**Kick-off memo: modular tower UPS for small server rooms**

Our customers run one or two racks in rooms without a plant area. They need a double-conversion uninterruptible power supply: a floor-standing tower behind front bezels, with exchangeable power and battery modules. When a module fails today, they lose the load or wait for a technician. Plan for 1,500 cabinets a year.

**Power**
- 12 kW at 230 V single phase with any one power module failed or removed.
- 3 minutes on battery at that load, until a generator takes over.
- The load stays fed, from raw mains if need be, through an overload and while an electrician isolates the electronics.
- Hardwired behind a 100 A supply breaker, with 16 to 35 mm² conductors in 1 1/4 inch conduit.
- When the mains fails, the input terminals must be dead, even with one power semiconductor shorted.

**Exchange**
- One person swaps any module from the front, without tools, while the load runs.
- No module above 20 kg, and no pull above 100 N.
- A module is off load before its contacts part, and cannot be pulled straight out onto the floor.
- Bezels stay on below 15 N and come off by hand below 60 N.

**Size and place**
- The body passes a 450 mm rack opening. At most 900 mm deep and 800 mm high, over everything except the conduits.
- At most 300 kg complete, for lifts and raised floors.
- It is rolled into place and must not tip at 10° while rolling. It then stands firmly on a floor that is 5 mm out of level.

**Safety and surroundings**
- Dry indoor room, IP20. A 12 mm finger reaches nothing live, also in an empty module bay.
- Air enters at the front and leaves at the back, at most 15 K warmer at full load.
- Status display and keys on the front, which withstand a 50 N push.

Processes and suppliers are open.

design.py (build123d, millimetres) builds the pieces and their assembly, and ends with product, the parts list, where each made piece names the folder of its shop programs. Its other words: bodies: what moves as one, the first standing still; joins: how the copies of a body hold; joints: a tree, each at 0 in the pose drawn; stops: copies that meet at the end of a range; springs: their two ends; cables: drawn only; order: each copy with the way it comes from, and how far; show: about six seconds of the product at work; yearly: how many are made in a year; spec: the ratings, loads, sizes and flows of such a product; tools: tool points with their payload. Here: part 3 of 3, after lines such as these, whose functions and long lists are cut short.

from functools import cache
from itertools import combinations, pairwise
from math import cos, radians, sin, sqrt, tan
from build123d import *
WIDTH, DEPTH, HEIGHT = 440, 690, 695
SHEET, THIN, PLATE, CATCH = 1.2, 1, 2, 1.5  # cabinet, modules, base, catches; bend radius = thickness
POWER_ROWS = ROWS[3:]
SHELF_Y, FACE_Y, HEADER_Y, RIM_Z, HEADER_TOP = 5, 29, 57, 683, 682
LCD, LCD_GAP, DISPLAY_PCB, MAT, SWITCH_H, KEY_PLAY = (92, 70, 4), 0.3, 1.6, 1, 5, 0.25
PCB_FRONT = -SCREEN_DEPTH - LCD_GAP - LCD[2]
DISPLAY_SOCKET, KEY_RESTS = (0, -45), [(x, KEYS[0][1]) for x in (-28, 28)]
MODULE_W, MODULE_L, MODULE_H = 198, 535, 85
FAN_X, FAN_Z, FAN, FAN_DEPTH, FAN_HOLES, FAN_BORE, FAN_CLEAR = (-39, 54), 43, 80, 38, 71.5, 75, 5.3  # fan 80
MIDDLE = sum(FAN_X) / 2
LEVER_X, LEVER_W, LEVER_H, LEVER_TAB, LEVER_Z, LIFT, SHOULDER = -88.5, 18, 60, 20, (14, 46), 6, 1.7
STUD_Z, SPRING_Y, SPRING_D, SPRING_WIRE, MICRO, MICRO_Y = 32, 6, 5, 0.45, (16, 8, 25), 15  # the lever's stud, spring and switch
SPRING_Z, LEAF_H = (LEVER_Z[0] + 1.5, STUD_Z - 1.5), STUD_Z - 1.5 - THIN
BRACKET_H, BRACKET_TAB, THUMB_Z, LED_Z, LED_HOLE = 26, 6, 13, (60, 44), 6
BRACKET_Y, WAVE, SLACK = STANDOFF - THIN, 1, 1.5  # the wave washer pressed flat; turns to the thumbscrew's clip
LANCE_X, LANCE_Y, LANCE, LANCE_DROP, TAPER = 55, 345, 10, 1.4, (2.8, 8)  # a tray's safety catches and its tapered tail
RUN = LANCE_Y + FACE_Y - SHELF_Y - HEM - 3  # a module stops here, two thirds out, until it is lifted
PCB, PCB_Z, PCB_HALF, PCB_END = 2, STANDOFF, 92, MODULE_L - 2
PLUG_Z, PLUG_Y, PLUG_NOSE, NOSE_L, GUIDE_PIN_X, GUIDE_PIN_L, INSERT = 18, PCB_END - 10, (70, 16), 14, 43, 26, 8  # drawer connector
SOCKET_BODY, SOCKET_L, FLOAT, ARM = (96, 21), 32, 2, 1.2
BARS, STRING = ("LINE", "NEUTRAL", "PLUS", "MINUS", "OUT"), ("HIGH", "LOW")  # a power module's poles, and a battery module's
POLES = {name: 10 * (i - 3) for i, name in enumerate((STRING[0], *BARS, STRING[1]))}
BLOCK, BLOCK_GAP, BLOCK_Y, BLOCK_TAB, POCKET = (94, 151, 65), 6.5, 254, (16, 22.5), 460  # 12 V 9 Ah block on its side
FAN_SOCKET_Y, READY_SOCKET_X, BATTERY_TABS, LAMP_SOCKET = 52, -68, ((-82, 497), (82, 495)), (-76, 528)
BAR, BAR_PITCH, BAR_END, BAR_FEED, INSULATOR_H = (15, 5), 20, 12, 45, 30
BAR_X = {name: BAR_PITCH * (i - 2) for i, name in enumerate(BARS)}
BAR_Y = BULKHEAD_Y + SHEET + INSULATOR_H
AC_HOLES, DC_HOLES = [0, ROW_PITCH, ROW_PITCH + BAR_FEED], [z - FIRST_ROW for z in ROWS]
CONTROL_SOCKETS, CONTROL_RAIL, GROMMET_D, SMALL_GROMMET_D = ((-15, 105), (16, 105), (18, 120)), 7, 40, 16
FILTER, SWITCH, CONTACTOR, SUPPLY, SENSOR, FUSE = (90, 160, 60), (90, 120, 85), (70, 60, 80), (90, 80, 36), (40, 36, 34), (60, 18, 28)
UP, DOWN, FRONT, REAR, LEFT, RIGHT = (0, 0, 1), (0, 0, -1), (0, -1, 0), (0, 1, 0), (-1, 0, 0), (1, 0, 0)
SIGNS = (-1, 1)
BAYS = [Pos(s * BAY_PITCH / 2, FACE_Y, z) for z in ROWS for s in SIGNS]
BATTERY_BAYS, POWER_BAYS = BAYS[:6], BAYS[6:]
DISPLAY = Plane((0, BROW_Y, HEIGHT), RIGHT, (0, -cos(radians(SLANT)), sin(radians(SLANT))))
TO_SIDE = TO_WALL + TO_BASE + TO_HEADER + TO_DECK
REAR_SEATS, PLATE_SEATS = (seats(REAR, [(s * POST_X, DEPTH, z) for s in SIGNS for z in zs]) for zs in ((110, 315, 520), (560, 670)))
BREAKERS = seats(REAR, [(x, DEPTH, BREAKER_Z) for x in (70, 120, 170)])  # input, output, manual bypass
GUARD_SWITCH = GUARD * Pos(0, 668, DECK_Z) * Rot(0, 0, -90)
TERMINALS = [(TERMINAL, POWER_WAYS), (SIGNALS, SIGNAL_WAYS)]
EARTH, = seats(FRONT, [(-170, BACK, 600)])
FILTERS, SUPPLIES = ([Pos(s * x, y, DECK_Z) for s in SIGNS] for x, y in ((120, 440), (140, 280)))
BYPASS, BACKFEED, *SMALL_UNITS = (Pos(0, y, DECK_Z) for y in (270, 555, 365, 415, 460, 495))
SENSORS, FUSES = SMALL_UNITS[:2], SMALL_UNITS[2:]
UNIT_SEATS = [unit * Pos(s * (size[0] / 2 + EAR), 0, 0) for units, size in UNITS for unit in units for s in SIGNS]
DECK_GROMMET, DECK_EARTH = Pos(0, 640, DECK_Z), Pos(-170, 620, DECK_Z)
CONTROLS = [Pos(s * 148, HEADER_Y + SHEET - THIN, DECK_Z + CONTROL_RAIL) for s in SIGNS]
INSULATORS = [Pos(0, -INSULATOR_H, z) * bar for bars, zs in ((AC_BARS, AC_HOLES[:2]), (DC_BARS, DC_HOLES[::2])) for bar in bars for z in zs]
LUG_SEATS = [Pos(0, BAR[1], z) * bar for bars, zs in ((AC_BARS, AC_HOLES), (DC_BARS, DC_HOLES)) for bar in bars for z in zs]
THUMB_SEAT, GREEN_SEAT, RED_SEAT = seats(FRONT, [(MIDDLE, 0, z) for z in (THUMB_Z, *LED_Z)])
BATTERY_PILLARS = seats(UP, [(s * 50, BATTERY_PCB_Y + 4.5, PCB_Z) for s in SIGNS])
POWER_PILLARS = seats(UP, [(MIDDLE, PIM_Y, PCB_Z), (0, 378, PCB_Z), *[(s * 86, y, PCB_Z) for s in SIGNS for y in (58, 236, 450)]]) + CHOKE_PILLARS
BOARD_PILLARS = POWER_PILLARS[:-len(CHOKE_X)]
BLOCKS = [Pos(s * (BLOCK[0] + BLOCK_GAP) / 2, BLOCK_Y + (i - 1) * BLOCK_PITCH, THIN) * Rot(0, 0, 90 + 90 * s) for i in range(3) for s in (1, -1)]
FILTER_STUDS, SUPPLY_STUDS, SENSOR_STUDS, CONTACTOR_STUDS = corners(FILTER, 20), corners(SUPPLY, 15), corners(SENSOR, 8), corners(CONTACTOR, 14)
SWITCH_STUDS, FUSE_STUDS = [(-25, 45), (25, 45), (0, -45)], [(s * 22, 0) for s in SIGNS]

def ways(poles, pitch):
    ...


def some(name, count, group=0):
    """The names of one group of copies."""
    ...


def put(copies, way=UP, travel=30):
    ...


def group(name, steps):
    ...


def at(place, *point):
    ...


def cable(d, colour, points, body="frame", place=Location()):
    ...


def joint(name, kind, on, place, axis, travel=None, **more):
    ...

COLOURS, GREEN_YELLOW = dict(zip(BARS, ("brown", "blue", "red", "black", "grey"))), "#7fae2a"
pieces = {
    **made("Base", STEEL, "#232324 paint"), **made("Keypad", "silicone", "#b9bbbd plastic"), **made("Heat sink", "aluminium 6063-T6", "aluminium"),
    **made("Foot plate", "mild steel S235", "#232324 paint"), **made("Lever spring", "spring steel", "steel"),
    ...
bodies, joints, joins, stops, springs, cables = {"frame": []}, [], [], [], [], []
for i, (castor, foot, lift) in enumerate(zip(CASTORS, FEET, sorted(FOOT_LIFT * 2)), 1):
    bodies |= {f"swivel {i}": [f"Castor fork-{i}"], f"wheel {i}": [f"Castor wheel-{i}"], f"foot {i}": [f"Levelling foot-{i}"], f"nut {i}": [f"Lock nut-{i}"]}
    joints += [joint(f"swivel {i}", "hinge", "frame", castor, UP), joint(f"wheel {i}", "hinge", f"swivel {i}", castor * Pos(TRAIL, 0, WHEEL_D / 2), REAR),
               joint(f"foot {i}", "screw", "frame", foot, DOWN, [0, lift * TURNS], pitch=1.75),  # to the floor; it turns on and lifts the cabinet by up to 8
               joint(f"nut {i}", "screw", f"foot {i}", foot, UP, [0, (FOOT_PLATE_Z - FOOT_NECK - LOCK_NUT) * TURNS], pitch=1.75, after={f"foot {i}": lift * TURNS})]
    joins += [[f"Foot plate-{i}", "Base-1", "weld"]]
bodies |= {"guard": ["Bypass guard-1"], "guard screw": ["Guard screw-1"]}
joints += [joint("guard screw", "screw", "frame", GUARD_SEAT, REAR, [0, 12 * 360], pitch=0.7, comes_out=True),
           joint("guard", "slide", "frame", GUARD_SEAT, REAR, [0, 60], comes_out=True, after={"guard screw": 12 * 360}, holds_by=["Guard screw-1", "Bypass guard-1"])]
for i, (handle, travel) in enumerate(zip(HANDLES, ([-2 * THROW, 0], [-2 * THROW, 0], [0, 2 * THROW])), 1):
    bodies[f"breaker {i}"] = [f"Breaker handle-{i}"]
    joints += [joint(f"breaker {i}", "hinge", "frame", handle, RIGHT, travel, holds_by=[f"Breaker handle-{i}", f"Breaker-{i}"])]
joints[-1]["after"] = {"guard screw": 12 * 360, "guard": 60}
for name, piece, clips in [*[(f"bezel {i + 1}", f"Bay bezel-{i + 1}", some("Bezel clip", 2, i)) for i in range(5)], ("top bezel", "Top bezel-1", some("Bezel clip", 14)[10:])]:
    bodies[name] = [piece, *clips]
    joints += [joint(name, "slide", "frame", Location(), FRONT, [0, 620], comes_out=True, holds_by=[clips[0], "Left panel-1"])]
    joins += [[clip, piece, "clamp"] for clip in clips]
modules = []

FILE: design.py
for i, bay in enumerate(BAYS):
    n, p, power = i + 1, i - len(BATTERY_BAYS), bay in POWER_BAYS
    body, kind, k = f"module {n}", "Power" if power else "Battery", p if power else i
    tray, lid, board, plug, socket = (f"{kind} {part}-{k + 1}" for part in ("tray", "lid", "board", "module plug", "bay socket"))
    lever, stud, spring, seat, bracket, washer, screw, clip = (f"{part}-{n}" for part in (
        "Lock lever", "Lever stud", "Lever spring", "Bracket seat", "Securing bracket", "Wave washer", "Thumbscrew", "Retaining clip"))
    lamps, lid_screws, guide_pins, top = [f"Green LED-{n}", f"Red LED-{n}"], some("Lid screw", 4, i), put(some("Guide pin", 2, i), REAR), PCB_Z + PCB
    pillars = some(f"{kind} pillar", len(POWER_PILLARS if power else BATTERY_PILLARS), k)
    fit_board = [{"put": [f"@board {n}"], "path": [(0, 0, 1.5), (0, -32 if power else -48, 0), (0, 0, 110)]}, put(some("Plug screw", 2, i), REAR)]
    catches = [{"put": [f"Ready switch-{n}"], "path": [(0, 8, 0), (0, 0, 100)]}, put(some("Switch screw", 2, i), DOWN), group(f"lever {n}", [put(lever), put(stud, FRONT)]),
               put([f"@lever {n}", bracket, *lamps], FRONT), put(washer, FRONT), put([*some("Shoulder screw", 2, i), screw], FRONT),
               {"put": [spring], "path": [(10, 0, 0), (0, 16, 0), (0, 0, 100)]}, {"put": [clip], "path": [(-8, 0, 0), (0, 16, 0), (0, 0, 100)]}]
    steps = [put(tray), put(pillars, DOWN), {"put": [seat], "path": [(0, 26, 0), (0, 0, 100)]}]
    if power:
        chips, sinks, chokes, fans = [f"Rectifier-{p + 1}", f"Inverter-{p + 1}"], some("Heat sink", 2, p), some("Choke", 3, p), some("Fan", 2, p)
        rotors = some("Fan rotor", 2, p)
        steps += [put(f"Insulating film-{p + 1}", UP, 100),
                  group(f"board {n}", [put(board), put([plug, *chips, *chokes]), guide_pins, put(sinks), put(some("Sink screw", 4, p), DOWN)]), *fit_board,
                  put(some("Power board screw", len(BOARD_PILLARS), p) + some("Choke screw", 3, p), UP, 100), *catches[:2], *[put([*pair], UP, 100) for pair in zip(fans, rotors)],
                  put(some("Fan guard", 2, p), FRONT), put(some("Fan screw", 8, p), FRONT), *catches[2:], put(lid), put(lid_screws[:2], LEFT), put(lid_screws[2:], RIGHT)]
        joins += [[part, board, "solder"] for part in chips + chokes] + [[f"Insulating film-{p + 1}", tray, "glue"]]
        for j, (rotor, x) in enumerate(zip(rotors, FAN_X), 2 * p + 1):
            bodies[f"fan {j}"] = [rotor]
            joints += [joint(f"fan {j}", "hinge", body, bay * Pos(x, 0, FAN_Z), REAR)]
            cables += [cable(2.5, "black", [(x, FAN_DEPTH + THIN, 30), (x, 46, 29), (x, FAN_SOCKET_Y, 22), (x, FAN_SOCKET_Y, top)], body, bay)]
        lamp_way = [(MIDDLE, 40, 36), (MIDDLE, FAN_SOCKET_Y, 22), (MIDDLE, FAN_SOCKET_Y, top)]
        switch_way = [(LEVER_X, 36, 20), (-78, 48, 24), (READY_SOCKET_X, FAN_SOCKET_Y, 22), (READY_SOCKET_X, FAN_SOCKET_Y, top)]
    else:
        blocks, strips, pads, (plus, minus) = some("Battery block", 6, i), some("Foam strip", 2, i), some("Foam pad", 4, i), BATTERY_TABS
        steps += [group(f"board {n}", [put(board), put(plug), guide_pins]), *fit_board, put(some("Battery board screw", 2, i), UP, 100), *catches,
                  *[put(block, UP, 100) for block in blocks[2:4]], *[put(pad, UP, 100) for pad in pads], put(blocks[:2] + blocks[4:], UP, 100),
                  group(f"lid {n}", [put(lid), put(strips, DOWN)]), put(f"@lid {n}"), put(lid_screws)]
        joins += [[strip, lid, "glue"] for strip in strips] + [[pad, blocks[2 + j // 2], "glue"] for j, pad in enumerate(pads)]
        # Each block gets its two leads, on insulated flag receptacles, before it goes in; they are coupled in the room over the blocks, six in series
        low, high = ([at(cell, BLOCK[0] / 2 + 3, BLOCK[1] / 2 - BLOCK_TAB[0], BLOCK[2] / 2 + s * BLOCK_TAB[1]) for cell in BLOCKS] for s in SIGNS)
        for a, b in zip(high, low[1:]):
            way = 10 if b[1] > a[1] else -10
            cables += [cable(4, "red", [a, (0, a[1], 66), (-6, a[1] + way / 2, 76), (-6, b[1] - way / 2, 76), (0, b[1] + way, 64), (0, b[1] + way, 24), b], body, bay)]
        cables += [cable(4, "red", [high[-1], (0, 486, 56), (-40, 495, 54), (*plus, 38), (*plus, top)], body, bay),
                   cable(4, "black", [low[0], (0, 34, 20), (0, 32, 50), (0, 36, 68), (6, 55, 74), (10, 90, 74), (10, 440, 74), (14, 482, 73), (50, 493, 58), (*minus, 38), (*minus, top)], body, bay)]
        to_socket = [(-24, 60, 77), (-24, 440, 77), (-40, 490, 74), (-70, 515, 56), (*LAMP_SOCKET, 36), (*LAMP_SOCKET, top)]
        lamp_way, switch_way = [(MIDDLE, 17, 62), (0, 26, 76), *to_socket], [(-80, 22, 24), (-72, 18, 60), (-56, 28, 75), *to_socket]
    cables += [cable(2, colour, [(MIDDLE, 6, z), (MIDDLE, 11, z + 1), *lamp_way], body, bay) for colour, z in zip(("green", "red"), LED_Z)]
    cables += [cable(2, "grey", [(LEVER_X, MICRO_Y + MICRO[1] / 2, 14), (LEVER_X, 22, 16), *switch_way], body, bay)]
    joins += [[plug, board, "solder"], *[[part, tray, "press"] for part in (seat, *pillars)], [stud, lever, "press"],
              *[[lamp, tray, "snap"] for lamp in lamps], [socket, "Bulkhead-1", "snap"]]
    bodies |= {f"lever {n}": [lever, stud], f"bracket {n}": [bracket], f"thumbscrew {n}": [screw, clip]}
    moving = {copy for copies in bodies.values() for copy in copies}
    bodies[body] = [copy for step in steps for one in step.get("steps", [step]) for copy in one["put"] if copy[0] != "@" and copy not in moving]
    springs += [{"copy": spring, **{end: [on, at(bay, LEVER_X, SPRING_Y, z)] for end, on, z in zip(("from", "to"), (body, f"lever {n}"), SPRING_Z)}}]
    bezel = {f"bezel {i // 2 + 1}": 620}
    slack = {**bezel, f"thumbscrew {n}": 360}
    free = {**slack, f"bracket {n}": LIFT, f"lever {n}": LIFT}
    joints += [joint(body, "slide", "frame", bay, FRONT, [0, RUN], lifts_off=True, after=free),
               joint(f"lever {n}", "slide", body, bay * Pos(LEVER_X, 0, 0), UP, [0, LIFT]),
               joint(f"bracket {n}", "slide", body, bay * THUMB_SEAT, UP, [0, LIFT], after=slack, holds_by=[washer, bracket]),
               joint(f"thumbscrew {n}", "screw", body, bay * THUMB_SEAT, FRONT, [0, SLACK * 360], pitch=0.7, after=bezel)]
    stops += [{"joint": body, "at": end, "between": [tray, f"Shelf-{n}"]} for end in (0, RUN)] + [{"joint": f"thumbscrew {n}", "at": SLACK * 360, "between": [clip, seat]}]
    modules += [group(body, steps)]

# Frame: spot welded in a fixture
joins += [[shelf, other, "weld"] for shelf, wall in zip(some("Shelf", 10), ("Left wall-1", "Right wall-1") * 5) for other in (wall, "Divider-1", "Bulkhead-1")]
joins += [[part, wall, "weld"] for part in ("Bulkhead-1", "Deck-1") for wall in ("Left wall-1", "Right wall-1")]
joins += [["Header-1", "Deck-1", "weld"]]
joins += [["Earth stud-1", "Switch plate-1", "weld"], ["Earth stud-2", "Deck-1", "weld"]]  # resistance welded; their projections are left out
joins += [[stud, "Bulkhead-1", "press"] for stud in some("Insulator stud", len(INSULATORS))] + [["Guard post-1", "Switch plate-1", "press"]]
joins += [[pillar, f"Control tray-{i // 2 + 1}", "press"] for i, pillar in enumerate(some("Control pillar", 4))]
joins += [["LCD screen-1", "Display board-1", "glue"]]  # by tape; its tail is soldered to the board


# Wiring
# Leads of fans, lamps and signals are drawn as one cable each, and crimped lugs and ties are left out
def pole(bay, name, out=0):
    return at(bay, POLES[name], MODULE_L + SOCKET_L + 5 + out, PLUG_Z)


def lug(name, z, out=0):
    return BAR_X[name], BAR_Y + BAR[1] + 1 + out, z + PLUG_Z


def to_bar(bay, name, bar):
    z, out = bay.position.Z, 14 + 6 * list(POLES).index(name)
    return cable(5, COLOURS[bar], [pole(bay, name), pole(bay, name, out), lug(bar, z, out), lug(bar, z)])


def studs(place, spots, height, way=1):
    """Terminal studs, each with the point over it from which its cable comes."""
    return [[at(place, *spot, way * (height + over)) for over in (5, 30)] for spot in spots]


def through(grommet, x, y):
    return [at(grommet, x, y, 22), at(grommet, x, y, 0), at(grommet, x, y, -22)]


def feed(name, x):
    z = POWER_ROWS[0] + AC_HOLES[-1]
    return [lug(name, z), lug(name, z - 4, 18), *through(DECK_GROMMET, x, 4)[::-1], (x, 605, 660), (x, 560, 684)]


inlet, outlet = (studs(unit, FILTER_STUDS, FILTER[2]) for unit in FILTERS)
bypass, contactor = studs(BYPASS, SWITCH_STUDS, SWITCH[2]), studs(BACKFEED, CONTACTOR_STUDS, CONTACTOR[2])
field, signals = (studs(place, [(x, 0) for x in ways(poles, pitch)], 8, -1) for place, (poles, pitch, _, _) in TERMINALS)
(in_a, in_b), (out_a, out_b), (by_a, by_b) = ([[at(unit, 0, s * 22, -z) for z in (56, 80)] for s in SIGNS] for unit in BREAKERS)
cables += [to_bar(bay, name, name) for bay in POWER_BAYS for name in BARS]
for left, right in zip(BAYS[::2], BAYS[1::2]):  # in any row, two battery modules make one string
    cables += [to_bar(left, "HIGH", "PLUS"), to_bar(right, "LOW", "MINUS"), cable(5, "white", [pole(left, "LOW"), pole(left, "LOW", 62), pole(right, "HIGH", 62), pole(right, "HIGH")])]
# The contactor lies ahead of rectifiers and static bypass. It drops when the mains fails or the emergency loop opens, and leaves the input terminals dead
cables += [cable(8, colour, [*start, *end[::-1]]) for colour, start, end in (
    ("brown", field[1] + [(-60, 615, 655)], in_a), ("brown", in_b + [(45, 595, 655)], contactor[1]), ("brown", contactor[0], inlet[0]), ("blue", field[2] + [(-95, 570, 645)], inlet[1]),
    ("brown", feed("LINE", -9), inlet[2]), ("blue", feed("NEUTRAL", 0), inlet[3]), ("grey", feed("OUT", 9), outlet[2]), ("blue", inlet[3], outlet[3]),
    ("grey", outlet[0] + [(105, 560, 630)], out_b), ("grey", field[3] + [(-20, 620, 670)], out_a), ("blue", field[4] + [(20, 605, 680), (90, 560, 660)], outlet[1]),
    ("brown", inlet[2] + [(-80, 345, 670)], bypass[0]), ("grey", outlet[2] + [(70, 345, 670)], bypass[1]), ("brown", in_a, by_a), ("grey", by_b, out_a),
)]
(earth,), (plate_earth,) = (studs(place, [(0, 0)], 0) for place in (DECK_EARTH, EARTH))  # screws on masked seats bond the panels, the plugs' inserts the trays
cables += [cable(8, GREEN_YELLOW, [*start, *earth[::-1]]) for start in (field[0], field[5] + [(-110, 630, 610)], plate_earth)]
# The 12 V bus is isolated from the mains. One supply and one sensing transformer hang on the mains ahead of the contactor, the others on the output
controls = [studs(control, CONTROL_SOCKETS, PCB_Z) for control in CONTROLS]
for s, (bus, panel, frame), column, line, neutral, *units in zip(SIGNS, controls, (BAYS[-2::-2], BAYS[::-2]), (contactor[1], outlet[2]), (inlet[1], outlet[3]), FUSES[::-1], SUPPLIES, SENSORS):
    fuse, supply, sensor = (studs(unit, spots, size[2]) for unit, spots, size in zip(units, (FUSE_STUDS, SUPPLY_STUDS, SENSOR_STUDS), (FUSE, SUPPLY, SENSOR)))
    taps, pins = ([[at(bay, x, MODULE_L + SOCKET_L + out, PLUG_Z + 6) for out in (0, 20)] for bay in column] for x in (s * 15, -s * GUIDE_PIN_X))
    cables += [cable(4, colour, [*start, *end[::-1]]) for colour, start, end in (
        ("brown", line + [(30, 510, 650)], fuse[1]), ("brown", fuse[0], sensor[0]), ("brown", sensor[0] + [(s * 70, 345, 630)], supply[0]),
        ("blue", neutral, sensor[1]), ("blue", sensor[1] + [(s * 80, 350, 635)], supply[1]), ("red", supply[2], bus), ("black", supply[3], bus))]
    cables += [cable(5, GREEN_YELLOW, [*earth, (-60, 660, 595), *through(DECK_GROMMET, s * 5, 12), (s * 62, 655, 500), *pins[0][::-1]]),
               *[cable(5, GREEN_YELLOW, [*a, *b[::-1]]) for a, b in pairwise(pins)],
               cable(3, "grey", [*bus, (s * 70, 205, 600), (s * 54, 350, 600), (s * 58, 580, 600), *through(DECK_GROMMET, s * 5, -9), *taps[0][::-1]]),
               *[cable(3, "grey", [*a, *b[::-1]]) for a, b in pairwise(taps)],
               cable(3, "grey", [*panel, (s * 3, 90, 636), (s * 3, HEADER_Y, 636), at(DISPLAY.location, *DISPLAY_SOCKET, -30), at(DISPLAY.location, *DISPLAY_SOCKET, PCB_FRONT - DISPLAY_PCB)]),
               cable(3, "white", [*bus, (s * 60, 190, 660), *bypass[2][::-1]]),
               *[cable(2, "grey", [*frame, (s * 75, 220, 610), (s * 62, 335, 610), *end[::-1]]) for end in sensor[2:]]]
# Both control units share bus and frame signals: the contactor's coil, the guard's switch and the bypass breaker's contact in series, the signal terminals
(left_bus, _, left_frame), (right_bus, _, right_frame) = controls
guard_switch, auxiliary = [at(GUARD_SWITCH, MICRO[0] / 2 + out, 0, 10) for out in (0, 14)], [at(BREAKERS[2], 0, 0, -z) for z in (50, 70)]
harness = [*right_frame, (200, 230, 610), (195, 520, 620)]
cables += [cable(3, "grey", [*start, *end[::-1]]) for start, end in (
    (left_bus, right_bus), (left_frame, right_frame), *[(harness + [(90, 540, 670)], coil) for coil in contactor[2:]],
    (harness + [(195, 610, 575)], guard_switch), (guard_switch + [(150, 615, 580)], auxiliary), *[(harness + [(195, 610, 660)], way) for way in signals])]

order = [
    put("Base-1"), put(some("Foot plate", 4)), put(some("Castor beam", 2)),
    *[put([f"Castor {part}-{i}" for part in ("plate", "fork", "wheel")], DOWN) for i in range(1, 5)], put(some("Castor bolt", 16), DOWN, 70), put(some("Castor nut", 16)),
    *[group(f"foot {i}", [put(f"Levelling foot-{i}"), put(f"Lock nut-{i}", UP, 70)]) for i in range(1, 5)], put([f"@foot {i}" for i in range(1, 5)], DOWN, 70),
    group("wall", [put("Bulkhead-1"), put(some("Insulator stud", len(INSULATORS)), FRONT)]),
    group("cage", [put("Left wall-1, Right wall-1, Divider-1"), *[put(some("Shelf", 2, i), UP, 480) for i in range(5)],
                   put("@wall", REAR), put("Deck-1"), put("Header-1, Earth stud-2")]),
    put("@cage"), put(some("Base screw", 6), DOWN), put(some("Battery bay socket", 6) + some("Power bay socket", 4), FRONT, 620),
    put("Guard switch-1"), put(some("Guard switch screw", 2), DOWN), put(some("Insulator", len(INSULATORS)), REAR),
    put(some("AC busbar", 3) + some("Battery busbar", 2), REAR), put(some("Lug screw", len(LUG_SEATS)), REAR),
    put([*[copy for name in ("Mains filter", "Control supply", "Sensing transformer", "Fuse holder") for copy in some(name, 2)],
         "Static bypass-1", "Backfeed contactor-1", "Toothed washer-2", "Grommet-1"]),
    put([*some("Unit screw", len(UNIT_SEATS)), "Earth nut-2"]), put("Small grommet-1", FRONT),
    *[group(f"control {i}", [put(f"Control tray-{i}"), put(some("Control pillar", 2, i - 1), DOWN), put(f"Control board-{i}"), put(some("Control board screw", 2, i - 1))]) for i in (1, 2)],
    put("@control 1, @control 2", FRONT, 200), put(some("Control thumbscrew", 4), FRONT),
    group("display", [put("Display housing-1"), put("Keypad-1", tuple(-DISPLAY.z_dir)),
                      group("screen", [put("Display board-1"), put("LCD screen-1", tuple(DISPLAY.z_dir))]),
                      *[put(copies, tuple(-DISPLAY.z_dir)) for copies in ("@screen", "Display bracket-1", some("Display screw", 4))]]),
    put("@display", FRONT, 100), put(some("Bracket screw", 2)),
    put("Left panel-1", LEFT), put("Right panel-1", RIGHT), put(some("Panel screw", len(TO_SIDE)), LEFT), put(some("Panel screw", len(TO_SIDE), 1), RIGHT),
    put(some("Post screw", 6), FRONT),
    group("back", [put("Switch plate-1"), put("Earth stud-1, Guard post-1", FRONT), *[put([f"Breaker-{i}", f"Breaker handle-{i}"], FRONT) for i in (1, 2, 3)],
                   put("Toothed washer-1", FRONT), put("Earth nut-1", FRONT), put("Terminal block-1, Signal terminals-1", REAR),
                   put([*some("Breaker screw", 6), *some("Terminal block screw", 4)], REAR)]),
    put("@back", REAR, 80), put(some("Plate screw", 4), REAR), put("Bypass guard-1", REAR, 60), put("Guard screw-1", REAR),  # it is wired from above
    put("Top cover-1"), put(some("Cover screw", 2), LEFT), put(some("Cover screw", 2, 1), RIGHT), put("Rear panel-1", REAR),
    put(some("Rear screw", len(REAR_SEATS)) + some("Plate screw", 2, 2), REAR), put("Terminal box-1", REAR, 60), put(some("Box screw", 4), REAR),
    put("Terminal cover-1", REAR), put(some("Access screw", 4), REAR),
    *modules, {"put": [f"@{module['group']}" for module in modules], "path": [(0, LANCE - RUN, 0), (0, 0, 2), (0, -260, 0)]},  # with levers and brackets up
    *[group(name, [put(copies[:1]), put(copies[1:], REAR)]) for name, copies in bodies.items() if "bezel" in name],
    put([f"@{name}" for name in bodies if "bezel" in name], FRONT, 120),
]

product = {
    "name": "Modular online UPS, ten-bay tower", "yearly": 1500, "pieces": pieces, "bodies": bodies, "joins": joins, "joints": joints,
    "stops": stops, "springs": springs, "cables": cables, "order": order,
    "show": [{"light": True, "seconds": 0.5}, {"move": {"bezel 4": 620, "bezel 3": 620}, "seconds": 1},
             {"move": {**{f"fan {j}": 1080 for j in range(1, 9)}, "thumbscrew 6": 360}, "seconds": 1, "steady": True},
             {"move": {"bracket 6": LIFT, "lever 6": LIFT}, "seconds": 0.5}, {"move": {"module 6": RUN}, "seconds": 1}, {"move": {"module 6": 0}, "seconds": 1},
             {"move": {"bracket 6": 0, "lever 6": 0}, "seconds": 0.3}, {"move": {"thumbscrew 6": 0, "bezel 4": 0, "bezel 3": 0}, "seconds": 1}],
    "spec": {"size": [WIDTH, 800, HEIGHT], "volts": 230, "watts": 13500, "ip": 20, "mates": [["Power tray-1", "fan 80 seat"]],
             "swap": {"pull": FRONT, "grip": "Power lid-1", "release": "lever 7", "tools": False, "undo": ["Thumbscrew-7"]},
             "air": {"in": FRONT, "watts": 1440, "rise": 15}, "amps": {"AC busbar-1": 80, "Battery busbar-1": 125},
             "live": {**dict.fromkeys(some("AC busbar", 3), 230), **dict.fromkeys(some("Battery busbar", 2), 144)}},
}
